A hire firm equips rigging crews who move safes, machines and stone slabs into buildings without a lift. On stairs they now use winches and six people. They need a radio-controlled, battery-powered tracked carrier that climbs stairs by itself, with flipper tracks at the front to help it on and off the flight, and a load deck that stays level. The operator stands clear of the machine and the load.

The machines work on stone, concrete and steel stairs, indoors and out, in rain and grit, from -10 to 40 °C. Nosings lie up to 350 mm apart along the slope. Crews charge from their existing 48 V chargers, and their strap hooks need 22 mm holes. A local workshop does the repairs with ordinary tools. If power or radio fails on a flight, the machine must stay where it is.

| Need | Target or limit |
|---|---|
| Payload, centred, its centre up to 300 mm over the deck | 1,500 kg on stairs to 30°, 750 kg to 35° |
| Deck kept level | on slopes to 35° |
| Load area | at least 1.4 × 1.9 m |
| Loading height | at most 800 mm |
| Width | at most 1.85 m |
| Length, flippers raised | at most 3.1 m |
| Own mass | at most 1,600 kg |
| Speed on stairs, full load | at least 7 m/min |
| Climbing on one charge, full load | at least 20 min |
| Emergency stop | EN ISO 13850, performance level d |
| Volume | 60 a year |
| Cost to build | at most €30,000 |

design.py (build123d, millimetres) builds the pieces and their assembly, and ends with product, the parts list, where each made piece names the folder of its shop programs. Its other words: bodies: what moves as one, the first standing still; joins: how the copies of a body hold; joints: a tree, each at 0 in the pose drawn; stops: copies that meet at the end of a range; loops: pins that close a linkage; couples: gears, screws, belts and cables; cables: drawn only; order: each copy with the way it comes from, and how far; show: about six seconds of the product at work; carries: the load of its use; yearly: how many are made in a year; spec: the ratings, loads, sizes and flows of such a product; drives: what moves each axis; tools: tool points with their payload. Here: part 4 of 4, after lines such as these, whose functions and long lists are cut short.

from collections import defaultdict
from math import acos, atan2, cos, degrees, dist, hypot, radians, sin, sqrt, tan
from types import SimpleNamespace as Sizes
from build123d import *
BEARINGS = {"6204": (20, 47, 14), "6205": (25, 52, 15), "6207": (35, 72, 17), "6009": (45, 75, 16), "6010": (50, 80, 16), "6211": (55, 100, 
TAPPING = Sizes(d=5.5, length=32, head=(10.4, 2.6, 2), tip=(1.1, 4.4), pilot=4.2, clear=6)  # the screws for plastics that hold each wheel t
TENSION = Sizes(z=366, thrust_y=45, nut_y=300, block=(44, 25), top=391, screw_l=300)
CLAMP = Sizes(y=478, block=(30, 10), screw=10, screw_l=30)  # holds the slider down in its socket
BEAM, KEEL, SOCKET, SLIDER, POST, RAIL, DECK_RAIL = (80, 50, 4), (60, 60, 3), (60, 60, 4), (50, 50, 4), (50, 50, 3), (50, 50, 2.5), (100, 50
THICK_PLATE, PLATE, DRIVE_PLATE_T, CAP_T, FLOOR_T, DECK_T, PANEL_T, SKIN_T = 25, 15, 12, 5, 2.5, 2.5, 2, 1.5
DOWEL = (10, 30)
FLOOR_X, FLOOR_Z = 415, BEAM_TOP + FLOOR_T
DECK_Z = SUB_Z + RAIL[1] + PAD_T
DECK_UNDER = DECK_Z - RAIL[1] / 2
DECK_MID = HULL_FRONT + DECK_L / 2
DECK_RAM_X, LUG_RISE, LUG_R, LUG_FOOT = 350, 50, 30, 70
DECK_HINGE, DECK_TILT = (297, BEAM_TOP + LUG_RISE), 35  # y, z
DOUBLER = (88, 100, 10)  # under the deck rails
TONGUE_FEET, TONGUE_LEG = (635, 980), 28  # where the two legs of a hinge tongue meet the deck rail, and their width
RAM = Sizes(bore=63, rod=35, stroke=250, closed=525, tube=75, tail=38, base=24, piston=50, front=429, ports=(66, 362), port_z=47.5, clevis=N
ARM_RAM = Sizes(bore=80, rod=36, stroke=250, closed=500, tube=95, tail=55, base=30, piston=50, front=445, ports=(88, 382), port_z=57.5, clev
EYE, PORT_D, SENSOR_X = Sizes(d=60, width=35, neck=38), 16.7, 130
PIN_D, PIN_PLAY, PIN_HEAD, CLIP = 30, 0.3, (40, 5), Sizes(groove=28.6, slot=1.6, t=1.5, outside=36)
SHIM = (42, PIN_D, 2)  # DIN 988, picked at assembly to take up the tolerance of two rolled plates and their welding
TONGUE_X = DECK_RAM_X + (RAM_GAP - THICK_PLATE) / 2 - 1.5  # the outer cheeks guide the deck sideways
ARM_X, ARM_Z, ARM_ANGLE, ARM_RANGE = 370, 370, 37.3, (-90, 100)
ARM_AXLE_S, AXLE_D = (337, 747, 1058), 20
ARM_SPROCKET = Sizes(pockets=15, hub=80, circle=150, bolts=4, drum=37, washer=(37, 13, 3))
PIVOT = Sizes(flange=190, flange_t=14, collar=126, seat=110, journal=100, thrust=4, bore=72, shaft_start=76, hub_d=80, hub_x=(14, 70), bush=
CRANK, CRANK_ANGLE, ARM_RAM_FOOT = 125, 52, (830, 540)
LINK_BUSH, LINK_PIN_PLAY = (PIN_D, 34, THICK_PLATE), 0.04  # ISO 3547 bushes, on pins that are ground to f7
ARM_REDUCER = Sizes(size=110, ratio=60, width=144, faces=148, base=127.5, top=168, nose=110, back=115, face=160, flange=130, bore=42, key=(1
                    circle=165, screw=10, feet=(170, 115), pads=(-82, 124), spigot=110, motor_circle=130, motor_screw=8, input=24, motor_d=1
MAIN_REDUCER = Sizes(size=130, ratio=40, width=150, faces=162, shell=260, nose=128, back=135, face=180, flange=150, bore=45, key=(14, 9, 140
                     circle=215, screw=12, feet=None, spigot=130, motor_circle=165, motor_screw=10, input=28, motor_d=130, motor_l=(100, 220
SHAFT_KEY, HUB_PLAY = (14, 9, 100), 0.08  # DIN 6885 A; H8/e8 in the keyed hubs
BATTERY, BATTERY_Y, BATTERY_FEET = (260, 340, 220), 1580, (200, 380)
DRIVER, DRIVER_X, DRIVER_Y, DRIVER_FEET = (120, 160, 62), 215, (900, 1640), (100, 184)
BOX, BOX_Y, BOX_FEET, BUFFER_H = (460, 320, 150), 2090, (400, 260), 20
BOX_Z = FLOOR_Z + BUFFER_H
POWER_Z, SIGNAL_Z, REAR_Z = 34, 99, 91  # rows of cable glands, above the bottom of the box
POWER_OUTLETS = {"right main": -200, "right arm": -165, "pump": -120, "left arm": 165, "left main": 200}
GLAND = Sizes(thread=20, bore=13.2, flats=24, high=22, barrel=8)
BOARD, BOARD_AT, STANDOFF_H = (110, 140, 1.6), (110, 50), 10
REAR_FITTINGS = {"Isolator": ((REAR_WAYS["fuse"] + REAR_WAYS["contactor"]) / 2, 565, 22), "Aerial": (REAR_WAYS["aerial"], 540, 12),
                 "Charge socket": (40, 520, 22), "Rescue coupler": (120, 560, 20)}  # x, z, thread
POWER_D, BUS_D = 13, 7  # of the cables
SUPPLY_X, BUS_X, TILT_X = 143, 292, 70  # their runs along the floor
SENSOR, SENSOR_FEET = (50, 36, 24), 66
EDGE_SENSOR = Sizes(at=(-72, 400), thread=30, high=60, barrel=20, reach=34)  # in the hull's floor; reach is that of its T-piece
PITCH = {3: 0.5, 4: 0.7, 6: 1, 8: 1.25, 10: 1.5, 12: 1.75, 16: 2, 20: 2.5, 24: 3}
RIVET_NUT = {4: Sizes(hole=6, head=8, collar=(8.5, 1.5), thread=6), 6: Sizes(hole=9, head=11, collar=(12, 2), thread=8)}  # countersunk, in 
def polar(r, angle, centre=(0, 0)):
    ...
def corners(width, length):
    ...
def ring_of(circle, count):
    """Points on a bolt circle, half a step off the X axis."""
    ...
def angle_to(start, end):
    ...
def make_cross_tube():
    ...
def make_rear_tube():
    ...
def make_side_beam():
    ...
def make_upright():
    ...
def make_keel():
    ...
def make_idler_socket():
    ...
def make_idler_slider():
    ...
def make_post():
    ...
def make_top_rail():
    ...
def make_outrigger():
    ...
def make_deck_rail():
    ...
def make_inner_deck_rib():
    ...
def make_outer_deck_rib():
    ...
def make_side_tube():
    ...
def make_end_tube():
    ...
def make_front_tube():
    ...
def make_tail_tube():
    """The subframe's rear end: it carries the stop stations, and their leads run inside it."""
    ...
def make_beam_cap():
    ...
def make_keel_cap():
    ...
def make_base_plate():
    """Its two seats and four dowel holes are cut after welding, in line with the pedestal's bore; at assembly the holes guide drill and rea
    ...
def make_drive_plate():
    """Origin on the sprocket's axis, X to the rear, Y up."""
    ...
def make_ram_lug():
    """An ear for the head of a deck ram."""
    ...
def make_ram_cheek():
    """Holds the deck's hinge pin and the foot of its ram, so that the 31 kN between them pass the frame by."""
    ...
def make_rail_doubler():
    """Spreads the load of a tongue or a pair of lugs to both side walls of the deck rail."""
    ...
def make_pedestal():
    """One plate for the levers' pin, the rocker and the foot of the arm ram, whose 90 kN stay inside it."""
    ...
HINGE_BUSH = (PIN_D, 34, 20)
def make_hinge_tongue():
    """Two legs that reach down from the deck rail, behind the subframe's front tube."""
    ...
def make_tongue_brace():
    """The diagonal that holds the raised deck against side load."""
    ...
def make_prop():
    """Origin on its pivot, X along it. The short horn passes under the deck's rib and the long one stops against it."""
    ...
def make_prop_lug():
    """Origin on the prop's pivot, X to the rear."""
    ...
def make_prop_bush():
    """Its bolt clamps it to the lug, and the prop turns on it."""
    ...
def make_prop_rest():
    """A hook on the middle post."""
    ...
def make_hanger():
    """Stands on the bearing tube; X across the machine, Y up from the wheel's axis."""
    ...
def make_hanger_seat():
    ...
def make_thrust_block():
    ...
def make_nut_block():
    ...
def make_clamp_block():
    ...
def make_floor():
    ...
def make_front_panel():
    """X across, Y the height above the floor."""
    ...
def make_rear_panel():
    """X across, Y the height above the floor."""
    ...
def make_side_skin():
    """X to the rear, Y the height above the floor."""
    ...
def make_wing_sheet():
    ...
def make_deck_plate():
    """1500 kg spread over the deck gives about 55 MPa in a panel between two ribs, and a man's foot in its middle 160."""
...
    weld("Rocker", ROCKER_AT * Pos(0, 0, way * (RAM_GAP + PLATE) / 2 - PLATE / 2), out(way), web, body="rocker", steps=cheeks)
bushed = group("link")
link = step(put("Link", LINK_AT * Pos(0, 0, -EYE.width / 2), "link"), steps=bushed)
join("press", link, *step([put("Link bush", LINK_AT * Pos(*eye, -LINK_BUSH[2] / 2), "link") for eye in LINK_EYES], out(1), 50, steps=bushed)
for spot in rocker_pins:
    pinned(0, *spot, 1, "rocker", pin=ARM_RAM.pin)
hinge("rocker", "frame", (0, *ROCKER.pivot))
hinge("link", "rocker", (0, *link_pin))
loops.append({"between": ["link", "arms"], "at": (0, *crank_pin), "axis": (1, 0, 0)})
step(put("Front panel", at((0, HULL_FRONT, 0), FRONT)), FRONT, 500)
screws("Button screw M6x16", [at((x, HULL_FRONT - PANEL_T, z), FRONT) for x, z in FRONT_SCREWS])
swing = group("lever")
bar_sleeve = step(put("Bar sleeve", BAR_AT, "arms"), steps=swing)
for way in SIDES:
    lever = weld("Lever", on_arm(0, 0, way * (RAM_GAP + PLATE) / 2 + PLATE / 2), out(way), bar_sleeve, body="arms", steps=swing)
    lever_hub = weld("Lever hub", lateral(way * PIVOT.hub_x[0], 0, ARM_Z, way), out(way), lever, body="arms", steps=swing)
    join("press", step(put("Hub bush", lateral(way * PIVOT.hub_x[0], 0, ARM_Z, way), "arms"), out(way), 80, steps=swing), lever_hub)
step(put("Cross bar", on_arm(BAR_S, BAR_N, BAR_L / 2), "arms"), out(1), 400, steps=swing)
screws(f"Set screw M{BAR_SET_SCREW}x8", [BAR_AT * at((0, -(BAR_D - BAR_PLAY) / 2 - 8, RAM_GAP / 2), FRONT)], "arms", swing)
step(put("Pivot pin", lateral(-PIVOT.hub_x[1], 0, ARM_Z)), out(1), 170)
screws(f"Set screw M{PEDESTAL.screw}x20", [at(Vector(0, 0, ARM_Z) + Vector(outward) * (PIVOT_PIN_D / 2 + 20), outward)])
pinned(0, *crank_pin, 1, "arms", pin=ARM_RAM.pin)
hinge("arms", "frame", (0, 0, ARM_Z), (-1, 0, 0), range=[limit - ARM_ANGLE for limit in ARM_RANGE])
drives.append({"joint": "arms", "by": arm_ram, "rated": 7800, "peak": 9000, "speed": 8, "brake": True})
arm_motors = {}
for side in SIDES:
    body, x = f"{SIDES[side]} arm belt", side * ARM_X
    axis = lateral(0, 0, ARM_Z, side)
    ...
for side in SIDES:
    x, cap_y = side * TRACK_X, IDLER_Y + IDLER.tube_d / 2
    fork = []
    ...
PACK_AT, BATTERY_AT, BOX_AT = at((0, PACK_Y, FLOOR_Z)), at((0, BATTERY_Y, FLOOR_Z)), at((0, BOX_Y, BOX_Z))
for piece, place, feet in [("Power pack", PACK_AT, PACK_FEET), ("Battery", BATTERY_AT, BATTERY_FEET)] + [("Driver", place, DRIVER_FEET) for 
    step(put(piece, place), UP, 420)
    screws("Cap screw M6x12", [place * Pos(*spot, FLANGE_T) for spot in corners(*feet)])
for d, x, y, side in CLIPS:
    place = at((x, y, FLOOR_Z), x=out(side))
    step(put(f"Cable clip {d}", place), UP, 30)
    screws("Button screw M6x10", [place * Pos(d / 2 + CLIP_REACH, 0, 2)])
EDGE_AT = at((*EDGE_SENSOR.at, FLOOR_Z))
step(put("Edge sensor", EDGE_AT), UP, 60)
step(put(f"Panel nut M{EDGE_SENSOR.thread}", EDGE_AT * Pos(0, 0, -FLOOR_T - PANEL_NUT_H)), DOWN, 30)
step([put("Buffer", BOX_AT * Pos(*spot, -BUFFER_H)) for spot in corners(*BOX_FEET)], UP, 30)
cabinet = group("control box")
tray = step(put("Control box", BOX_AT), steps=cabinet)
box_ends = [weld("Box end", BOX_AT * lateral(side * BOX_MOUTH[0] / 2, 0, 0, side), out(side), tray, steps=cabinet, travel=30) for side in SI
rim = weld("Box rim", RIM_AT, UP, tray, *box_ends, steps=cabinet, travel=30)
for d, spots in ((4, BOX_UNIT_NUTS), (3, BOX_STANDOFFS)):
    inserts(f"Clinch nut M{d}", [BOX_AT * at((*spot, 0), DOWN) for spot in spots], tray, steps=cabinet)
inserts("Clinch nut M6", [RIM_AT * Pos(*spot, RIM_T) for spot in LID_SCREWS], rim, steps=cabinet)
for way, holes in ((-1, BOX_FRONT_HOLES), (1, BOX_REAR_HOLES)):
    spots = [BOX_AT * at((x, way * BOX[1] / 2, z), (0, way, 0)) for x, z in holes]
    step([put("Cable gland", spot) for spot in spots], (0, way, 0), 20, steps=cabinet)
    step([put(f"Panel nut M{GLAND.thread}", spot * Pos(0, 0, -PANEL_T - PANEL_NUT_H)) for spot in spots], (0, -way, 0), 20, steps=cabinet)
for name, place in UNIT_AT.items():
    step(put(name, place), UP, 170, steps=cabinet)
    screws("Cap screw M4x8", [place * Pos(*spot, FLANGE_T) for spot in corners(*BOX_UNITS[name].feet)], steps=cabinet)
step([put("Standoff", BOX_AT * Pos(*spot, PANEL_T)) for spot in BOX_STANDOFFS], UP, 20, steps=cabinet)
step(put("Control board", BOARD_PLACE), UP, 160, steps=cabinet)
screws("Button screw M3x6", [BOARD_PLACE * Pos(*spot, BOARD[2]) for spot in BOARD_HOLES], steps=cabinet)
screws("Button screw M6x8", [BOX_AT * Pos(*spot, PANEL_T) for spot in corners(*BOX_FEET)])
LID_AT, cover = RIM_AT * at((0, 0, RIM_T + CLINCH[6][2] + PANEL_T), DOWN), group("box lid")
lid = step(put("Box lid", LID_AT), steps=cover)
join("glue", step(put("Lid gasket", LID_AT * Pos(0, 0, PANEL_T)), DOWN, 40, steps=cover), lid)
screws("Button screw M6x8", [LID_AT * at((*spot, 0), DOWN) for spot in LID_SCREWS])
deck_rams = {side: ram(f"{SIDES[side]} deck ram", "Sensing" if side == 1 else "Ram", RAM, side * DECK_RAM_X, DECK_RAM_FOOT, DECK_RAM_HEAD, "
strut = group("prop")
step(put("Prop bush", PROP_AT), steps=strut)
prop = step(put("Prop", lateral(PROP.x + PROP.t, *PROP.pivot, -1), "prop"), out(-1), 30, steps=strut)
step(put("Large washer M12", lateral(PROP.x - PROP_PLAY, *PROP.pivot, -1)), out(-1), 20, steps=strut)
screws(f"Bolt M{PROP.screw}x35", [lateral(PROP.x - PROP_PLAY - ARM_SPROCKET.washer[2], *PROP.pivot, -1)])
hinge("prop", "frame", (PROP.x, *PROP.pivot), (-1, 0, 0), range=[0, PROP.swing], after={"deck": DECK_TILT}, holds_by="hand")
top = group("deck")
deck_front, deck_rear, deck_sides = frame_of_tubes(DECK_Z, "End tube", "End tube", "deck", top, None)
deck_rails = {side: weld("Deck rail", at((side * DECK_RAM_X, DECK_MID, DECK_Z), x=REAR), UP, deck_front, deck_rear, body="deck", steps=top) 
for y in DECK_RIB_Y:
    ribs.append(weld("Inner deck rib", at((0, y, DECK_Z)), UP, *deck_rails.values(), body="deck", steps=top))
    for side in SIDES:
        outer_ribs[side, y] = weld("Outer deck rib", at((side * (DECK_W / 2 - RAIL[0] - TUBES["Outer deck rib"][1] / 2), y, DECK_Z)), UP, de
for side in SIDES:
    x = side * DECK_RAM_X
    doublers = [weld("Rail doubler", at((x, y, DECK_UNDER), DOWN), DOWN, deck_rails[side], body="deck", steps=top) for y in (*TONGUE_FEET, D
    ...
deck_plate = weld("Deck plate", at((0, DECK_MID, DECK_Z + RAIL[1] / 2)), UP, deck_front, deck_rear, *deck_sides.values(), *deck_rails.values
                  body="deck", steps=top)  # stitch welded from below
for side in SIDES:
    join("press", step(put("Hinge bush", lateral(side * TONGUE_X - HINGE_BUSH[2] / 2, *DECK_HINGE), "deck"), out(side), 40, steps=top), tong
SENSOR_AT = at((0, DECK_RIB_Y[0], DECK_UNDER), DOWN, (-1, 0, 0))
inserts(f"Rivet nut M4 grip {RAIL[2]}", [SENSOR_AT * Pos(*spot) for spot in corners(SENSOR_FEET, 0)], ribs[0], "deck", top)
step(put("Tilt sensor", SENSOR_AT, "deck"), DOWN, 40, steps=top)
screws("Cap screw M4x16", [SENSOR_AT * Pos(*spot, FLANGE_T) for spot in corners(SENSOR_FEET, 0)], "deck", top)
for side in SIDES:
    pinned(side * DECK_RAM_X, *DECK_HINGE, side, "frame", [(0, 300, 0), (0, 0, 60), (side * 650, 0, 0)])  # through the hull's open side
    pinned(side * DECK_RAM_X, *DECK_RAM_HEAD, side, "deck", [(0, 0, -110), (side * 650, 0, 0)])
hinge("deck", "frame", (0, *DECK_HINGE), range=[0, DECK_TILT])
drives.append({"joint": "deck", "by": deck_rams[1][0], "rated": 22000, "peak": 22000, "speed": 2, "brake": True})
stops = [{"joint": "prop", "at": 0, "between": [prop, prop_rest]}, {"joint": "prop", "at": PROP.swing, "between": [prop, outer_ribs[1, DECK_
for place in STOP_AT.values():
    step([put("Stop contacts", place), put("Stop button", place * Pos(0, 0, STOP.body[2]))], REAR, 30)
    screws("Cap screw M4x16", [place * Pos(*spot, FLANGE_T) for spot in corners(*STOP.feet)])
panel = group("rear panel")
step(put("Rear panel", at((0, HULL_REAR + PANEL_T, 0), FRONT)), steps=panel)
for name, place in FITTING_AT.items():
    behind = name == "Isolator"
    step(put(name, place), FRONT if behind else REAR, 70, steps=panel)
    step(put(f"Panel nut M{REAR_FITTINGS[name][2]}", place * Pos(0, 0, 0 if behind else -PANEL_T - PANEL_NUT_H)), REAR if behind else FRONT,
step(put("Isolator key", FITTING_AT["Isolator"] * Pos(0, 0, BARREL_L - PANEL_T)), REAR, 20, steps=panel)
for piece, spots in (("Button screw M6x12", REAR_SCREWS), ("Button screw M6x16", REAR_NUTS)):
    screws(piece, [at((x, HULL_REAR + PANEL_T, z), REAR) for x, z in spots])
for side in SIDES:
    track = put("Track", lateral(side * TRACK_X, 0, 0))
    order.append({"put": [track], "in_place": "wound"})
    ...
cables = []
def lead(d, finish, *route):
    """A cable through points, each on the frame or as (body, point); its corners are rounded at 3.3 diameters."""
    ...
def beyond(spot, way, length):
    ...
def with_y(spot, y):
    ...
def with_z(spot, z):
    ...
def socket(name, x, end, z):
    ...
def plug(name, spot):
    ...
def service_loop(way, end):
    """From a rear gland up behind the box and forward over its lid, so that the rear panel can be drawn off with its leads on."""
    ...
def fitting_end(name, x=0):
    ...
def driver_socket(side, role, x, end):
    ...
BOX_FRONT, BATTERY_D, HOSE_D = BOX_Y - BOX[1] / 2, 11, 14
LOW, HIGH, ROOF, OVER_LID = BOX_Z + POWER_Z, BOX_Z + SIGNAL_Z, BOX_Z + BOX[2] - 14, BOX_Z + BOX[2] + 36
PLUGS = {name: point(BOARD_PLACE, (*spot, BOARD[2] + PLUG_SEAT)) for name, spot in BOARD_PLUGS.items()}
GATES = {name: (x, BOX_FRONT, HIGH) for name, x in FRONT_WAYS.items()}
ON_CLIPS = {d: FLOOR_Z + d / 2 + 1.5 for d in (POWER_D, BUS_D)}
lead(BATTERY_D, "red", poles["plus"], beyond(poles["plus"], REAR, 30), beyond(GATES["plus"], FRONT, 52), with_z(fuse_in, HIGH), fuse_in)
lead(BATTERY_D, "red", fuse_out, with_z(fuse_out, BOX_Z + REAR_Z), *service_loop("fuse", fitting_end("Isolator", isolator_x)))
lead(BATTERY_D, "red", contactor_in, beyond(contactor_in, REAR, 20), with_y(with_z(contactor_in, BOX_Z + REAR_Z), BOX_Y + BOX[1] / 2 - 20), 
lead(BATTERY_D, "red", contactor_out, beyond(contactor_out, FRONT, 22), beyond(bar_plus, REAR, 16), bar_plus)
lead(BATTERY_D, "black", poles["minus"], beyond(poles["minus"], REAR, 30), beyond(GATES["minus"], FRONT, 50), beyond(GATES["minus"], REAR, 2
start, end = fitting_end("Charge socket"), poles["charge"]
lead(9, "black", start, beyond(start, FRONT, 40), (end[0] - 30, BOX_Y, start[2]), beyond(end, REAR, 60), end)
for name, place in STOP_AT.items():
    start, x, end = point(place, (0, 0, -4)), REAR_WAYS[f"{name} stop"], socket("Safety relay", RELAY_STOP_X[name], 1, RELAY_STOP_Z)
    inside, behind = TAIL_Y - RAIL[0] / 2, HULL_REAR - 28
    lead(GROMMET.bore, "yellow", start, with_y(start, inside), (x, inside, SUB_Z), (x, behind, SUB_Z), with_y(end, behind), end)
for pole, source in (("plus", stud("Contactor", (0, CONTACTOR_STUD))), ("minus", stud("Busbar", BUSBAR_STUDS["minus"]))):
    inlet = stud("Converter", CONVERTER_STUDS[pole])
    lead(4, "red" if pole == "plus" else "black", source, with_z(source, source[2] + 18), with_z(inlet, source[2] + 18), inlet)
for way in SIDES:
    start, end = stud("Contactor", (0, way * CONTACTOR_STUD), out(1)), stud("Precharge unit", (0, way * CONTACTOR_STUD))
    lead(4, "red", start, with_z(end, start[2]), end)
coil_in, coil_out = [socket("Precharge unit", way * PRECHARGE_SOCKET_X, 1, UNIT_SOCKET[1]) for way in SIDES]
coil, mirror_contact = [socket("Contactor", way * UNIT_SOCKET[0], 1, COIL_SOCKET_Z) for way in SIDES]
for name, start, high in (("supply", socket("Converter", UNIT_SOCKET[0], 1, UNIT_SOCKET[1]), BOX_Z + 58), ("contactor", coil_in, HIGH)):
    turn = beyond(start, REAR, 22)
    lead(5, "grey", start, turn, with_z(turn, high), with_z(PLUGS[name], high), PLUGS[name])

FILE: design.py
for start, end, behind in ((coil_out, coil, BOX_Y + 113), (socket("Safety relay", RELAY_STOP_X["right"], 1, RELAY_FEEDBACK_Z), mirror_contact, BOX_Y + 136)):
    lead(5, "grey", start, with_y(start, behind), with_y(end, behind), end)
for name, end in (("board", PLUGS["stop"]), ("receiver", plug("Receiver", RECEIVER_PLUG))):
    start = plug("Safety relay", RELAY_PLUGS[name])
    lead(5, "yellow", start, with_z(start, ROOF), with_z(end, ROOF), end)
radio_out, radio_in = [socket("Receiver", RECEIVER_SOCKET_X, end, UNIT_SOCKET[1]) for end in (-1, 1)]
turn = beyond(radio_out, FRONT, 15)
lead(4, "grey", radio_out, turn, with_z(turn, HIGH - 35), with_z(PLUGS["receiver"], HIGH - 35), PLUGS["receiver"])
lead(6, "black", radio_in, beyond(radio_in, REAR, 20), (radio_in[0], BOX_Y + BOX[1] / 2 - 28, BOX_Z + REAR_Z), *service_loop("aerial", fitting_end("Aerial")))

# Drivers and motors
for side, name in SIDES.items():
    main, arm = [socket("Busbar", POWER_OUTLETS[f"{name} {role}"], -1, POWER_Z - PANEL_T) for role in ("main", "arm")]
    end = driver_socket(side, "main", 0, 1)
    lead(POWER_D, "orange", main, with_y(main, BOX_FRONT - 42), beyond(end, REAR, 60), end)
    end, run = driver_socket(side, "arm", 0, 1), (side * SUPPLY_X, 0, ON_CLIPS[POWER_D])
    lead(POWER_D, "orange", arm, with_y(arm, BOX_FRONT - 42), with_y(run, 1790), with_y(run, 1150), beyond(end, REAR, 45), end)

    start, gate, end = PLUGS[f"{name} drivers"], GATES[f"{name} drivers"], driver_socket(side, "main", -side, 1)
    over = [with_z(start, HIGH)] if side == 1 else [with_z(start, ROOF), (gate[0], start[1], ROOF)]
    lead(BUS_D, "violet", start, *over, beyond(gate, REAR, 60), beyond(gate, FRONT, 45), beyond(end, REAR, 30), end)
    start, end, run = driver_socket(side, "main", side, 1), driver_socket(side, "arm", side, 1), (side * BUS_X, 0, ON_CLIPS[BUS_D])
    lead(BUS_D, "violet", start, beyond(start, REAR, 30), with_y(run, start[1] + 30), with_y(run, 1090), beyond(end, REAR, 30), end)

    for role, motor_at, kind in (("main", main_motors[side], MAIN_REDUCER), ("arm", arm_motors[side], ARM_REDUCER)):
        for use, (x, y, _) in MOTOR_SOCKETS.items():
            end = point(motor_at, (x, y, motor_tail(kind) + SOCKET_L))
            offset = round((end[0] - point(motor_at)[0]) / 22)
            start = driver_socket(side, role, offset, -1)
            reach = {0: 90, -side: 50, side: 30}[offset]
            bend = [with_y(spot, end[1] - reach) for spot in (start, end)] if role == "main" else [beyond(start, FRONT, 120 - reach), beyond(end, REAR, reach)]
            lead(POWER_D if use == "power" else 6, "orange" if use == "power" else "grey", start, *bend, end)

# Power pack and tilt sensor
start, end, run = socket("Busbar", POWER_OUTLETS["pump"], -1, POWER_Z - PANEL_T), point(PACK_AT, PACK_SUPPLY), (-SUPPLY_X, 0, LOW + 25)
lead(POWER_D, "orange", start, with_y(start, BOX_FRONT - 42), with_y(run, 1790), with_y(run, 1385), beyond(end, REAR, 28), end)
start, end, run = PLUGS["valves"], point(PACK_AT, PACK_VALVES), (SUPPLY_X - 4, 0, HIGH)
lead(8, "grey", start, with_z(start, HIGH), beyond(GATES["valves"], REAR, 50), beyond(GATES["valves"], FRONT, 40), with_y(run, 1780), with_y(run, 1380), beyond(end, REAR, 100), end)
start, end, run = PLUGS["tilt sensor"], point(SENSOR_AT, (0, -SENSOR[1] / 2 - SOCKET_L, SENSOR_SOCKET_Z)), (TILT_X, 0, ON_CLIPS[BUS_D])
beside, leg = (SUPPLY_X + 8, 0, FLOOR_Z + DRIVER[2] + 5), angle_to(DECK_HINGE, (TONGUE_FEET[0], DECK_UNDER - DOUBLER[2]))
up_the_leg = [("deck", (x, *polar(r, leg, DECK_HINGE))) for x, r in ((DECK_RAM_X - 60, 50), (TONGUE_X - THICK_PLATE / 2 - 4, 230), (TONGUE_X - THICK_PLATE / 2 - 4, 420))]
lead(BUS_D - 1, "grey", start, with_z(start, HIGH), beyond(GATES["tilt sensor"], FRONT, 40), with_y(beside, 1770), with_y(beside, 1500), (SUPPLY_X - 20, 1370, run[2]), (SUPPLY_X - 20, 800, run[2]), with_y(run, 700),
     with_y(run, 370), (DECK_RAM_X - 130, DECK_HINGE[0], DECK_HINGE[1] - 10), *up_the_leg, ("deck", (DECK_RAM_X - 70, end[1] - 60, end[2])), ("deck", beyond(end, FRONT, 60)), ("deck", end))

# Stroke sensors, and the edge sensor on the way to the arm ram
edge_in, edge_out = [point(EDGE_AT, (0, way * EDGE_SENSOR.reach, EDGE_SENSOR.high)) for way in SIDES]
for side, body, size, place in ((1, "left deck ram", RAM, deck_rams[1][2]), (-1, "arm ram", ARM_RAM, arm_ram_at)):
    start, end = driver_socket(side, "arm", -side, 1), point(place, ram_socket(size))
    turn, outside = beyond(start, REAR, 24), beyond(end, heading(place, (0, size.sensor, 0)), 36)
    first = [start, turn, with_z(turn, 365)]
    over = [(start[0], 790, 365), (outside[0] - 20, 765, 365)] if side == 1 else [(-110, 640, 365), (outside[0], end[1] + 20, 450)]
    if side == -1:
        lead(6, "violet", *first, (-115, 900, 365), beyond(edge_in, REAR, 40), edge_in)
        turn = beyond(edge_out, FRONT, 28)
        first = [edge_out, turn, (-118, turn[1], turn[2])]
    lead(6, "violet", *first, *over, (body, outside), (body, end))

# Hoses: each follows its ram to the foot, and has its slack from there to the valve block
OVER_PACK = FLOOR_Z + PACK_BLOCK[2] + 80
for (mouth, way), port in zip(arm_ram_mouths, PACK_ARM_PORTS):
    end = point(PACK_AT, port)
    lead(HOSE_D, "black", ("arm ram", mouth), ("arm ram", beyond(mouth, way, 60)), ("arm ram", (1.5 * end[0], ARM_RAM_FOOT[0] + 60, 615)), (3 * end[0], 980, OVER_PACK), with_z(end, OVER_PACK), end)
for side, name in SIDES.items():
    body, ((base, base_way), (gland, gland_way)) = f"{name} deck ram", deck_rams[side][1]
    end = point(PACK_AT, PACK_PORTS[side, 1])
    lead(HOSE_D, "black", (body, base), (body, beyond(base, base_way, 110)), (side * 200, 930, 520), (side * 250, end[1], 420), beyond(end, out(side), 60), end)
    end = point(PACK_AT, PACK_PORTS[side, 0])
    lead(HOSE_D, "black", (body, gland), (body, beyond(gland, gland_way, 90)), (body, (side * 275, 775, 455)), (body, (side * 150, 765, 455)), (side * 150, 970, 600), beyond(end, out(side), 85), end)
start, end, on_battery = fitting_end("Rescue coupler"), point(PACK_AT, PACK_RESCUE), FLOOR_Z + BATTERY[2] + 5
lead(10, "black", start, beyond(start, FRONT, 60), (start[0] + 60, BOX_Y, start[2]), (start[0], 1790, on_battery), (start[0], 1370, on_battery), (0, 1250, OVER_PACK), with_z(end, OVER_PACK), end)


def copies(piece, part):
    return [place * part for place in places[piece]]


if __name__ == "__main__":
    assembly = Compound(children=[
        *copies("Keel", make_keel()),  # Keel
        *copies("Keel cap", make_keel_cap()),  # Keel cap
        *copies("Cross tube", make_cross_tube()),  # Cross tube
        *copies("Rear tube", make_rear_tube()),  # Rear tube
        *copies("Base plate", make_base_plate()),  # Base plate
        *copies("Side beam", make_side_beam()),  # Side beam
        *copies("Beam cap", make_beam_cap()),  # Beam cap
        *copies("Hanger seat", make_hanger_seat()),  # Hanger seat
        *copies("Hanger", make_hanger()),  # Hanger
        *copies("Upright", make_upright()),  # Upright
        *copies("Roller tube", make_roller_tube()),  # Roller tube
        *copies("Idler socket", make_idler_socket()),  # Idler socket
        *copies("Nut block", make_nut_block()),  # Nut block
        *copies("Ram lug", make_ram_lug()),  # Ram lug
        *copies("Floor", make_floor()),  # Floor
        *copies("Post", make_post()),  # Post
        *copies("Drive plate", make_drive_plate()),  # Drive plate
        *copies("Drive tube", make_drive_tube()),  # Drive tube
        *copies("Top rail", make_top_rail()),  # Top rail
        *copies("Front tube", make_front_tube()),  # Front tube
        *copies("Side tube", make_side_tube()),  # Side tube
        *copies("End tube", make_end_tube()),  # End tube
        *copies("Tail tube", make_tail_tube()),  # Tail tube
        *copies("Outrigger", make_outrigger()),  # Outrigger
        *copies("Wing sheet", make_wing_sheet()),  # Wing sheet
        *copies("Ram cheek", make_ram_cheek()),  # Ram cheek
        *copies("Pedestal", make_pedestal()),  # Pedestal
        *copies("Clamp block", make_clamp_block()),  # Clamp block
        *copies("Rail doubler", make_rail_doubler()),  # Rail doubler
        *copies("Pivot pin", make_pivot_pin()),  # Pivot pin
        *copies("Wheel sleeve", make_wheel_sleeve()),  # Wheel sleeve
        *copies("Deck pad", make_deck_pad()),  # Deck pad
        *copies("Roller axle", make_roller_axle()),  # Roller axle
        *copies("Roller hub", make_roller_hub()),  # Roller hub
        *copies("Road wheel", make_road_wheel()),  # Road wheel
        *copies("Top roller", make_top_roller()),  # Top roller
        *copies("Idler slider", make_idler_slider()),  # Idler slider
        *copies("Idler tube", make_idler_tube()),  # Idler tube
        *copies("Thrust block", make_thrust_block()),  # Thrust block
        *copies("Idler axle", make_idler_axle()),  # Idler axle
        *copies("Idler hub", make_idler_hub()),  # Idler hub
        *copies("Idler wheel", make_idler_wheel()),  # Idler wheel
        *copies("Drive shaft", make_drive_shaft()),  # Drive shaft
        *copies("Sprocket hub", make_sprocket_hub()),  # Sprocket hub
        *copies("Sprocket", make_sprocket()),  # Sprocket
        *copies("End washer", make_end_washer()),  # End washer
        *copies("Ram pin", make_ram_pin()),  # Ram pin
        *copies("Link pin", make_link_pin()),  # Link pin
        *copies("Front panel", make_front_panel()),  # Front panel
        *copies("Lever hub", make_lever_hub()),  # Lever hub
        *copies("Cross bar", make_cross_bar()),  # Cross bar
        *copies("Bar sleeve", make_bar_sleeve()),  # Bar sleeve
        *copies("Lever", make_lever()),  # Lever
        *copies("Rocker", make_rocker()),  # Rocker
        *copies("Rocker web", make_rocker_web()),  # Rocker web
        *copies("Link", make_link()),  # Link
        *copies("Belt shaft", make_belt_shaft()),  # Belt shaft
        *copies("Pivot sleeve", make_pivot_sleeve()),  # Pivot sleeve
        *copies("Arm plate", make_arm_plate()),  # Arm plate
        *copies("Inner arm plate", make_inner_arm_plate()),  # Inner arm plate
        *copies("Bar block", make_bar_block()),  # Bar block
        *copies("Bar washer", make_bar_washer()),  # Bar washer
        *copies("Tip block", make_tip_block()),  # Tip block
        *copies("Pivot bush", make_pivot_bush()),  # Pivot bush
        *copies("Pivot boss", make_pivot_boss()),  # Pivot boss
        *copies("Bearing cap", make_bearing_cap()),  # Bearing cap
        *copies("Foot base", make_foot_base()),  # Foot base
        *copies("Foot cheek", make_foot_cheek()),  # Foot cheek
        *copies("Foot back", make_foot_back()),  # Foot back
        *copies("Foot sole", make_foot_sole()),  # Foot sole
        *copies("Belt hub", make_belt_hub()),  # Belt hub
        *copies("Belt sprocket", make_belt_sprocket()),  # Belt sprocket
        *copies("Belt drum", make_belt_drum()),  # Belt drum
        *copies("Tip axle", make_tip_axle()),  # Tip axle
        *copies("Outer spacer", make_outer_spacer()),  # Outer spacer
        *copies("Inner spacer", make_inner_spacer()),  # Inner spacer
        *copies("Large arm wheel", make_large_arm_wheel()),  # Large arm wheel
        *copies("Middle arm wheel", make_middle_arm_wheel()),  # Middle arm wheel
        *copies("Tip wheel", make_tip_wheel()),  # Tip wheel
        *copies("Control box", make_control_box()),  # Control box
        *copies("Box end", make_box_end()),  # Box end
        *copies("Box rim", make_box_rim()),  # Box rim
        *copies("Box lid", make_box_lid()),  # Box lid
        *copies("Lid gasket", make_lid_gasket()),  # Lid gasket
        *copies("Control board", make_control_board()),  # Control board
        *copies("Deck rail", make_deck_rail()),  # Deck rail
        *copies("Inner deck rib", make_inner_deck_rib()),  # Inner deck rib
        *copies("Outer deck rib", make_outer_deck_rib()),  # Outer deck rib
        *copies("Hinge tongue", make_hinge_tongue()),  # Hinge tongue
        *copies("Tongue brace", make_tongue_brace()),  # Tongue brace
        *copies("Deck plate", make_deck_plate()),  # Deck plate
        *copies("Prop", make_prop()),  # Prop
        *copies("Prop lug", make_prop_lug()),  # Prop lug
        *copies("Prop bush", make_prop_bush()),  # Prop bush
        *copies("Prop rest", make_prop_rest()),  # Prop rest
        *copies("Rear panel", make_rear_panel()),  # Rear panel
        *copies("Side skin", make_side_skin()),  # Side skin
        *copies("Track", make_track()),  # Track
        *copies("Arm belt", make_arm_belt()),  # Arm belt
        *copies("Ram barrel", ram_barrel(RAM, False)),  # Ram barrel
        *copies("Ram rod", ram_rod(RAM)),  # Ram rod
        *copies("Elbow", make_elbow()),  # Elbow
        *copies("Power pack", make_power_pack()),  # Power pack
        *copies("Battery", make_battery()),  # Battery
        *copies("Driver", make_driver()),  # Driver
        *copies("Busbar", make_busbar()),  # Busbar
        *copies("Fuse", make_fuse()),  # Fuse
        *copies("Contactor", make_contactor()),  # Contactor
        *copies("Precharge unit", make_precharge_unit()),  # Precharge unit
        *copies("Safety relay", make_safety_relay()),  # Safety relay
        *copies("Converter", make_converter()),  # Converter
        *copies("Receiver", make_receiver()),  # Receiver
        *copies("Tilt sensor", make_tilt_sensor()),  # Tilt sensor
        *copies("Edge sensor", make_edge_sensor()),  # Edge sensor
        *copies("Isolator", make_isolator()),  # Isolator
        *copies("Isolator key", make_isolator_key()),  # Isolator key
        *copies("Stop button", make_stop_button()),  # Stop button
        *copies("Stop contacts", make_stop_contacts()),  # Stop contacts
        *copies("Aerial", make_aerial()),  # Aerial
        *copies("Charge socket", make_charge_socket()),  # Charge socket
        *copies("Rescue coupler", make_rescue_coupler()),  # Rescue coupler
        *copies("Grommet", make_grommet()),  # Grommet
        *copies("Cable gland", make_cable_gland()),  # Cable gland
        *copies("Buffer", make_buffer()),  # Buffer
        *copies("Standoff", make_standoff()),  # Standoff
        *copies("Main reducer", reducer_case(MAIN_REDUCER)),  # Main reducer
        *copies("Main reducer cover", reducer_cover(MAIN_REDUCER)),  # Main reducer cover
        *copies("Main worm wheel", reducer_wheel(MAIN_REDUCER)),  # Main worm wheel
        *copies("Main worm", reducer_worm(MAIN_REDUCER)),  # Main worm
        *copies("Main motor", motor_case(MAIN_REDUCER)),  # Main motor
        *copies("Main motor shaft", motor_shaft(MAIN_REDUCER)),  # Main motor shaft
        *copies("Arm reducer", reducer_case(ARM_REDUCER)),  # Arm reducer
        *copies("Arm reducer cover", reducer_cover(ARM_REDUCER)),  # Arm reducer cover
        *copies("Arm worm wheel", reducer_wheel(ARM_REDUCER)),  # Arm worm wheel
        *copies("Arm worm", reducer_worm(ARM_REDUCER)),  # Arm worm
        *copies("Arm motor", motor_case(ARM_REDUCER)),  # Arm motor
        *copies("Arm motor shaft", motor_shaft(ARM_REDUCER)),  # Arm motor shaft
        *copies("Bearing 6204 outer", bearing_ring("6204", "outer")),  # Bearing 6204 outer
        *copies("Bearing 6204 inner", bearing_ring("6204", "inner")),  # Bearing 6204 inner
        *copies("Bearing 6205 outer", bearing_ring("6205", "outer")),  # Bearing 6205 outer
        *copies("Bearing 6205 inner", bearing_ring("6205", "inner")),  # Bearing 6205 inner
        *copies("Bearing 6207 outer", bearing_ring("6207", "outer")),  # Bearing 6207 outer
        *copies("Bearing 6207 inner", bearing_ring("6207", "inner")),  # Bearing 6207 inner
        *copies("Bearing 6009 outer", bearing_ring("6009", "outer")),  # Bearing 6009 outer
        *copies("Bearing 6009 inner", bearing_ring("6009", "inner")),  # Bearing 6009 inner
        *copies("Bearing 6010 outer", bearing_ring("6010", "outer")),  # Bearing 6010 outer
        *copies("Bearing 6010 inner", bearing_ring("6010", "inner")),  # Bearing 6010 inner
        *copies("Bearing 6211 outer", bearing_ring("6211", "outer")),  # Bearing 6211 outer
        *copies("Bearing 6211 inner", bearing_ring("6211", "inner")),  # Bearing 6211 inner
        *copies("Sensing barrel", ram_barrel(RAM, True)),  # Sensing barrel
        *copies("Sensing rod", ram_rod(RAM)),  # Sensing rod
        *copies("Arm ram barrel", ram_barrel(ARM_RAM, True)),  # Arm ram barrel
        *copies("Arm ram rod", ram_rod(ARM_RAM)),  # Arm ram rod
        *copies("Hub bush", wrapped_bush(PIVOT.bush)),  # Hub bush
        *copies("Hinge bush", wrapped_bush(HINGE_BUSH)),  # Hinge bush
        *copies("Link bush", wrapped_bush(LINK_BUSH)),  # Link bush

        *copies("Circlip 30", open_ring(CLIP.outside, CLIP.groove, CLIP.t)),  # Circlip 30
        *copies("Shim 30", sleeve(*SHIM, edge=0)),  # Shim 30
        *copies("Circlip 100", open_ring(DRIVE_CLIP.groove, DRIVE_CLIP.inside, DRIVE_CLIP.t)),  # Circlip 100
        *copies("Key 14x9x100", parallel_key(SHAFT_KEY)),  # Key 14x9x100
        *copies("Key 14x9x140", parallel_key(MAIN_REDUCER.key)),  # Key 14x9x140
        *copies("Key 12x8x100", parallel_key(ARM_REDUCER.key)),  # Key 12x8x100
        *copies("Panel nut M22", panel_nut(22)),  # Panel nut M22
        *copies("Panel nut M12", panel_nut(12)),  # Panel nut M12
        *copies("Panel nut M20", panel_nut(20)),  # Panel nut M20
        *copies("Panel nut M30", panel_nut(30)),  # Panel nut M30
        *copies("Cable clip 13", cable_clip(POWER_D)),  # Cable clip 13
        *copies("Cable clip 7", cable_clip(BUS_D)),  # Cable clip 7
        *copies("Large washer M12", sleeve(*ARM_SPROCKET.washer, edge=0)),  # Large washer M12
        *copies("Lock nut M12", nut(12, "ISO7040")),  # Lock nut M12
        *copies("Thin nut M10", nut(10, "ISO4035")),  # Thin nut M10
        *copies("Set screw M10x20", set_screw(10, 20)),  # Set screw M10x20
        *copies("Set screw M8x8", set_screw(8, 8)),  # Set screw M8x8
        *copies("Dowel", dowel()),  # Dowel
        *copies("Tapping screw 5.5x32", tapping_screw()),  # Tapping screw 5.5x32
        *copies("Rivet nut M4 grip 2.5", rivet_nut(4, RAIL[2])),  # Rivet nut M4 grip 2.5
        *copies("Rivet nut M6 grip 2.5", rivet_nut(6, RAIL[2])),  # Rivet nut M6 grip 2.5
        *copies("Rivet nut M6 grip 3", rivet_nut(6, POST[2])),  # Rivet nut M6 grip 3
        *copies("Rivet nut M6 grip 4", rivet_nut(6, BEAM[2])),  # Rivet nut M6 grip 4
        *copies("Clinch nut M3", clinch_nut(3)),  # Clinch nut M3
        *copies("Clinch nut M4", clinch_nut(4)),  # Clinch nut M4
        *copies("Clinch nut M6", clinch_nut(6)),  # Clinch nut M6
        *copies("Nut M20", nut(20)),  # Nut M20
        *copies("Axle bolt M20x220", screw("ISO4014", 20, 220)),  # Axle bolt M20x220
        *copies("Bolt M10x30", screw("ISO4017", 10, 30)),  # Bolt M10x30
        *copies("Bolt M12x35", screw("ISO4017", 12, 35)),  # Bolt M12x35
        *copies("Bolt M12x45", screw("ISO4017", 12, 45)),  # Bolt M12x45
        *copies("Bolt M12x50", screw("ISO4017", 12, 50)),  # Bolt M12x50
        *copies("Bolt M12x90", screw("ISO4017", 12, 90)),  # Bolt M12x90
        *copies("Bolt M16x25", screw("ISO4017", 16, 25)),  # Bolt M16x25
        *copies("Bolt M16x35", screw("ISO4017", 16, 35)),  # Bolt M16x35
        *copies("Bolt M20x300", screw("ISO4017", 20, 300)),  # Bolt M20x300
        *copies("Button screw M3x6", screw("ISO7380", 3, 6)),  # Button screw M3x6
        *copies("Button screw M6x8", screw("ISO7380", 6, 8)),  # Button screw M6x8
        *copies("Button screw M6x10", screw("ISO7380", 6, 10)),  # Button screw M6x10
        *copies("Button screw M6x12", screw("ISO7380", 6, 12)),  # Button screw M6x12
        *copies("Button screw M6x16", screw("ISO7380", 6, 16)),  # Button screw M6x16
        *copies("Cap screw M4x8", screw("ISO4762", 4, 8)),  # Cap screw M4x8
        *copies("Cap screw M4x16", screw("ISO4762", 4, 16)),  # Cap screw M4x16
        *copies("Cap screw M6x12", screw("ISO4762", 6, 12)),  # Cap screw M6x12
        *copies("Cap screw M8x30", screw("ISO4762", 8, 30)),  # Cap screw M8x30
        *copies("Cap screw M8x90", screw("ISO4762", 8, 90)),  # Cap screw M8x90
        *copies("Cap screw M10x30", screw("ISO4762", 10, 30)),  # Cap screw M10x30
        *copies("Cap screw M12x35", screw("ISO4762", 12, 35)),  # Cap screw M12x35
    ])

S355, S235, C45, ALLOY = "structural steel S355", "mild steel S235", "steel C45", "alloy steel 42CrMo4"
BLACK, YELLOW, BLUE = "#16171a paint", "#f0b400 paint", "#1560c4 paint"
MADE = {
    (S355, BLACK): ["Keel", "Keel cap", "Cross tube", "Rear tube", "Base plate", "Tail tube", "Side beam", "Beam cap", "Hanger", "Upright", "Roller tube",
        "Idler socket", "Nut block", "Ram lug", "Post", "Drive plate", "Top rail", "Front tube", "Side tube", "End tube", "Outrigger", "Ram cheek",
        "Pedestal", "Clamp block", "Rail doubler", "Idler slider", "Idler tube", "Thrust block", "Lever hub", "Bar sleeve", "Lever", "Belt hub",
        "Belt sprocket", "Deck rail", "Inner deck rib", "Outer deck rib", "Hinge tongue", "Deck plate", "Rocker", "Rocker web", "Link", "Prop lug", "Prop rest", "Tongue brace"],
    ("ductile iron", BLACK): ["Drive tube"],
    (ALLOY, BLACK): ["Cross bar"],
    (S235, BLACK): ["Hanger seat", "Floor", "Wing sheet", "Front panel", "Rear panel", "Side skin"],
    (ALLOY, "blackened steel"): ["Pivot pin", "Drive shaft", "Belt shaft", "Link pin"],
    (S355, "blackened steel"): ["Wheel sleeve", "Outer spacer", "Inner spacer"],
    ("rubber", "black rubber"): ["Deck pad"],
    (C45, "blackened steel"): ["Roller axle", "Idler axle", "Pivot sleeve"],
    (C45, BLACK): ["Roller hub", "Idler hub", "Sprocket hub"],
    ("HDPE", "black plastic"): ["Road wheel", "Top roller", "Idler wheel", "Belt drum", "Large arm wheel", "Middle arm wheel", "Tip wheel"],
    ("wear steel 450 HB", BLACK): ["Sprocket"],
    (S355, "zinc steel"): ["End washer", "Prop bush", "Bar washer"],
    (ALLOY, "zinc steel"): ["Ram pin", "Tip axle"],
    (S355, YELLOW): ["Arm plate", "Tip block", "Pivot boss", "Bearing cap", "Prop", "Inner arm plate", "Bar block"],
    ("phosphor bronze", "bronze"): ["Pivot bush"],
    (S235, YELLOW): ["Foot base", "Foot cheek", "Foot back", "Foot sole"],
    ("steel DC01", "grey paint"): ["Control box", "Box end", "Box lid"],
    (S235, "grey paint"): ["Box rim"],
    ("foam", "black foam"): ["Lid gasket"],
    ("FR4", "green"): ["Control board"],
}
pieces = {name: {"folder": name.lower().replace(" ", "_"), "material": material, "finish": finish} for (material, finish), names in MADE.items() for name in names}


def thread(d, start, way, length, male=False, pitch=None):
    return {"male": male, "d": d, "pitch": pitch or PITCH[d], "from": list(start), "to": list(Vector(start) + Vector(way) * length)}


def buy(name, bought, material, finish, grams=None, **more):
    pieces[name] = {"bought": bought, "material": material, "finish": finish, **({"grams": grams} if grams else {}), **more}


pieces["Nut block"]["threads"] = [thread(20, (0, 0, 0), UP, TENSION.block[1])]
pieces["Clamp block"]["threads"] = [thread(CLAMP.screw, (0, 0, 0), UP, CLAMP.block[1])]
pieces["Tip axle"]["threads"] = [thread(AXLE_D, (0, 0, TIP_AXLE_L), DOWN, TIP_THREAD, True)]
buy("Track", "rubber track belt 280 x 55 x 98, steel cores and cords", "rubber", "#3c3b3b rubber", 66000)
buy("Arm belt", "rubber track belt 160 x 63.5 x 46, fibre cords", "rubber", "#232324 rubber", 16000)
for prefix, kind, grams, motor, motor_grams in (("Main", MAIN_REDUCER, (34400, 110, 10000, 3400), "2 kW, planetary head 10:1", (19000, 1000)), ("Arm", ARM_REDUCER, (25300, 180, 7000, 2200), "750 W, planetary head 6:1", (9500, 600))):
    reducer = f"worm gearbox reducer {'NMRV 110' if kind.feet else 'VF 130 P'}, {kind.ratio}:1, hollow shaft {kind.bore}, lip seals"
    holes = ([thread(kind.screw, (*spot, way * kind.faces / 2), (0, 0, -way), 24) for spot in ring_of(kind.circle, 8) for way in SIDES]
             + [thread(12, (x, -kind.base, z), (0, 1, 0), 24) for x, z in (corners(*kind.feet) if kind.feet else [])]
             + [thread(kind.motor_screw, (kind.face, kind.size + v, u), (-1, 0, 0), 20) for u, v in ring_of(kind.motor_circle, 4)])
    buy(f"{prefix} reducer", reducer, "cast iron", BLUE, grams[0], threads=holes)
    buy(f"{prefix} reducer cover", reducer, "steel", "#a9a8a4 paint", grams[1])
    buy(f"{prefix} worm wheel", reducer, "steel and bronze", "steel", grams[2])
    buy(f"{prefix} worm", reducer, "steel", "steel", grams[3])
    motor = f"brushless DC gear motor 48 V 3000 rpm {motor}, 24 V spring brake, Hall sensors"
    buy(f"{prefix} motor", motor, "aluminium and steel", BLACK, motor_grams[0])
    buy(f"{prefix} motor shaft", motor, "steel", "steel", motor_grams[1])
for kind, size, sensing, grams in (("Ram", RAM, False, (6680, 4930)), ("Sensing", RAM, True, (6680, 4930)), ("Arm ram", ARM_RAM, True, (11500, 5350))):
    cylinder = (f"double-acting hydraulic cylinder, bore {size.bore}, rod {size.rod}, stroke {size.stroke}, {size.closed} closed, {'clevis and greased eye' if size.clevis else 'long greased eyes'} "
                f"for 30 mm pins, rod wiper, 210 bar{', with built-in stroke sensor 24 V RS-485' if sensing else ''}")
    buy(f"{kind} barrel", cylinder, "steel", BLACK, grams[0], threads=[thread(PORT_D, (x, 0, size.port_z), DOWN, 12, pitch=1.337) for x in size.ports])
    buy(f"{kind} rod", cylinder, "steel, hard chromed", "chrome", grams[1])
buy("Elbow", "hydraulic swivel elbow G 3/8 with hose-burst valve, 250 bar", "steel", "zinc steel", 140, threads=[thread(PORT_D, (0, 0, 0), DOWN, 11, True, 1.337)])
buy("Power pack", "hydraulic power pack 48 V 2.2 kW, 6 l/min, 180 bar, 3.5 l tank, start relay, two 4/3 valves 24 V with load holding, one proportional with bypass compensator and port reliefs 200 bar, "
    "one with port reliefs 150 and 30 bar and a hand-pump port with check valve", "aluminium and steel", "dark grey paint", 24000)
buy("Battery", "battery pack LiFePO4 48 V 40 Ah, high-rate cells in a steel case, with protection board (BMS 200 A, 300 A for 10 s) and thermistor, touch-proof plugs, "
    "charge port with 25 A fuse", "steel", "#27466e paint", 22000)
buy("Driver", "brushless motor driver 48 V 100 A, Hall inputs, brake output, serial bus, IP65", "aluminium", "aluminium", 1700)
buy("Busbar", "two-pole covered busbar 250 A with five fused outlets", "PA6-GF30 V0 and copper", "black plastic", 1100)
buy("Fuse", "ANL fuse 200 A 80 V in its holder", "PA6-GF30 V0 and copper", "#b03020 plastic", 200)
buy("Contactor", "DC contactor 200 A 48 V, coil 24 V, with mirror contact", "PA6-GF30 V0 and copper", "black plastic", 450)
buy("Precharge unit", "precharge unit 48 V: relay 10 A, coil 24 V, with a fused 22 ohm 50 W resistor", "aluminium", "aluminium", 130)
buy("Safety relay", "two-channel safety relay 24 V, PL d, with short detection and feedback loop, contacts 5 A DC-13", "PA6 V0", "yellow plastic", 320)
buy("Converter", "DC-DC converter 48 V to 24 V 10 A, fused input", "aluminium", "aluminium", 320)
buy("Receiver", "radio receiver 433 MHz, 1 km, serial output and two stop relays that open when the link is lost", "ABS", "grey plastic", 90)
buy("Tilt sensor", "tilt sensor 24 V, 0.5 to 4.5 V, +-45 degrees, IP67", "aluminium", "aluminium", 110)
buy("Edge sensor", "ultrasonic distance sensor M30 x 1.5, range 0.15 to 1 m, 24 V, RS-485, IP67, with a T-piece on its plug", "PA6", "black plastic", 150,
    threads=[thread(EDGE_SENSOR.thread, (0, 0, 0), DOWN, EDGE_SENSOR.barrel, True, 1.5)])
ISOLATOR, STATION = "battery isolator switch 250 A with its key", "emergency stop station IP67, 40 mm mushroom button, twist to release, two normally closed contacts"
barrel = {name: [thread(d, (0, 0, -PANEL_T), UP, BARREL_L, True, PANEL_NUTS[d][0]) if name == "Isolator" else thread(d, (0, 0, 0), DOWN, BARREL_L, True, PANEL_NUTS[d][0])] for name, (_, _, d) in REAR_FITTINGS.items()}
buy("Isolator", ISOLATOR, "PA6-GF30 V0", "black plastic", 210, threads=barrel["Isolator"])
buy("Isolator key", ISOLATOR, "PA6", "red plastic", 18)
buy("Stop button", STATION, "PA6", "red plastic", 32)
buy("Stop contacts", STATION, "PA6", "yellow plastic", 110)
buy("Grommet", "push-in rubber grommet for a 12 mm hole in a 2.5 mm wall, bore 6", "rubber", "black rubber", 1, flexible=True)
buy("Rescue coupler", "hydraulic bulkhead quick coupler 1/4, 250 bar, with dust cap", "steel", "zinc steel", 160, threads=barrel["Rescue coupler"])
buy("Aerial", "stub aerial 433 MHz, panel mounted", "TPU", "black plastic", 25, threads=barrel["Aerial"])
buy("Charge socket", "charging socket 58 V 20 A with cap, panel mounted", "PA6-GF30 V0", "black plastic", 40, threads=barrel["Charge socket"])
for d, (pitch, flats) in PANEL_NUTS.items():
    buy(f"Panel nut M{d}", f"panel nut M{d} x {pitch}, {flats} across flats", "brass", "nickel", threads=[thread(d, (0, 0, 0), UP, PANEL_NUT_H, pitch=pitch)])
for d in (POWER_D, BUS_D):
    buy(f"Cable clip {d}", f"rubber-lined P-clip for a {d} mm cable, for an M6 screw", "steel", "zinc steel")
buy("Cable gland", "cable gland M20 x 1.5 with sealing inserts for 4 to 13 mm, IP68", "PA6", "grey plastic", 9, threads=[thread(GLAND.thread, (0, 0, 0), DOWN, GLAND.barrel, True, 1.5)])
buy("Buffer", "rubber buffer mount 20 x 20 M6, stud 18 mm and tapped hole", "rubber and steel", "black rubber", 20, threads=[thread(6, (0, 0, 0), DOWN, 18, True), thread(6, (0, 0, BUFFER_H), DOWN, 8)])
buy("Standoff", "hexagon standoff M3 x 10, male-female, brass", "brass", "brass", 2, threads=[thread(3, (0, 0, 0), DOWN, 6, True), thread(3, (0, 0, STANDOFF_H), DOWN, 7)])
for d, wall in ((4, RAIL[2]), (6, RAIL[2]), (6, POST[2]), (6, BEAM[2])):
    size = RIVET_NUT[d]
    buy(f"Rivet nut M{d} grip {wall}", f"blind rivet nut M{d}, countersunk head, for a {wall} mm wall, steel", "steel", "zinc steel", set=True,
        threads=[thread(d, (0, 0, -wall - size.collar[1]), DOWN, size.thread)])
buy("Large washer M12", "large washer ISO 7093 for M12, 13 x 37 x 3", "steel", "zinc steel")
buy("Hub bush", "wrapped composite bush 40 x 44 x 40", "mild steel strip with sintered bronze and PTFE lining", "tin-plated steel", 79)
buy("Hinge bush", "wrapped composite bush 30 x 34 x 20", "mild steel strip with sintered bronze and PTFE lining", "tin-plated steel", 30)
buy("Link bush", "wrapped composite bush 30 x 34 x 25", "mild steel strip with sintered bronze and PTFE lining", "tin-plated steel", 38)
buy("Circlip 30", "shaft circlip DIN 471 30 x 1.5, groove 28.6 x 1.6", "spring steel", "blackened spring steel", 3)
buy("Shim 30", "shim washer DIN 988 30 x 42 x 2", "steel", "zinc steel")
buy("Circlip 100", "bore circlip DIN 472 100 x 3, groove 103.5 x 3.15", "spring steel", "blackened spring steel", 42)
for key in (SHAFT_KEY, MAIN_REDUCER.key, ARM_REDUCER.key):
    buy(key_name(key), "parallel key DIN6885 A {} x {} x {}, steel C45".format(*key), C45, "steel")
pieces["Dowel"] = {"bought": "ISO2338 {}x{}".format(*DOWEL)}
pieces[TAPPING_SCREW] = {"bought": f"TAPPING {TAPPING.d}x{TAPPING.length}", "finish": "zinc steel"}
buy("Axle bolt M20x220", "hexagon bolt ISO 4014 M20 x 220, 8.8, zinc plated", "steel", "zinc steel", threads=[thread(20, (0, 0, -220), UP, 46, True)])
for size, (bore, outside, wide) in BEARINGS.items():
    for ring in ("outer", "inner"):
        if size in SMALL_BEARINGS:
            pieces[f"Bearing {size} {ring}"] = {"bought": f"BEARING {size}"}
        else:
            buy(f"Bearing {size} {ring}", f"ball bearing {size}-2RS, {bore} x {outside} x {wide}", "bearing steel 100Cr6", "steel")
STANDARDS = {"Bolt": "ISO4017", "Cap screw": "ISO4762", "Button screw": "ISO7380", "Set screw": "ISO4026", "Nut": "ISO4032", "Thin nut": "ISO4035", "Lock nut": "ISO7040", "Clinch nut": "CLINCH"}
for name in places:
    kind, _, size = name.rpartition(" ")
    if kind in STANDARDS and size[0] == "M":
        pieces[name] = {"bought": f"{STANDARDS[kind]} {size}", "finish": "zinc steel"}

product = {
    "name": "Stair-climbing crawler chassis with flipper tracks",
    "yearly": 60,
    "pieces": pieces,
    "bodies": bodies,
    "joins": joins,
    "joints": joints,
    "stops": stops,
    "loops": loops,
    "couples": couples,
    "drives": drives,
    "tools": [{"on": deck_plate, "at": [0, DECK_MID, DECK_Z + RAIL[1] / 2 + DECK_T], "payload_kg": 1500}],
    "cables": cables,
    "order": order,
    "show": [
        {"move": {"arms": ARM_RANGE[1] - ARM_ANGLE}, "seconds": 1},
        {"move": {"left track": 180, "right track": 180, "left arm belt": 200, "right arm belt": 200}, "seconds": 1.5},
        {"move": {"arms": -12 - ARM_ANGLE}, "seconds": 1.5},  # down to the floor
        {"move": {"deck": DECK_TILT - 5}, "seconds": 1.5},
        {"move": {"arms": 0, "deck": 0}, "seconds": 1.5},
    ],
    "carries": [{"on": [deck_plate], "newtons": 14715}],
    "spec": {"grams": 1250000, "volts": 48, "watts": 7700},
}
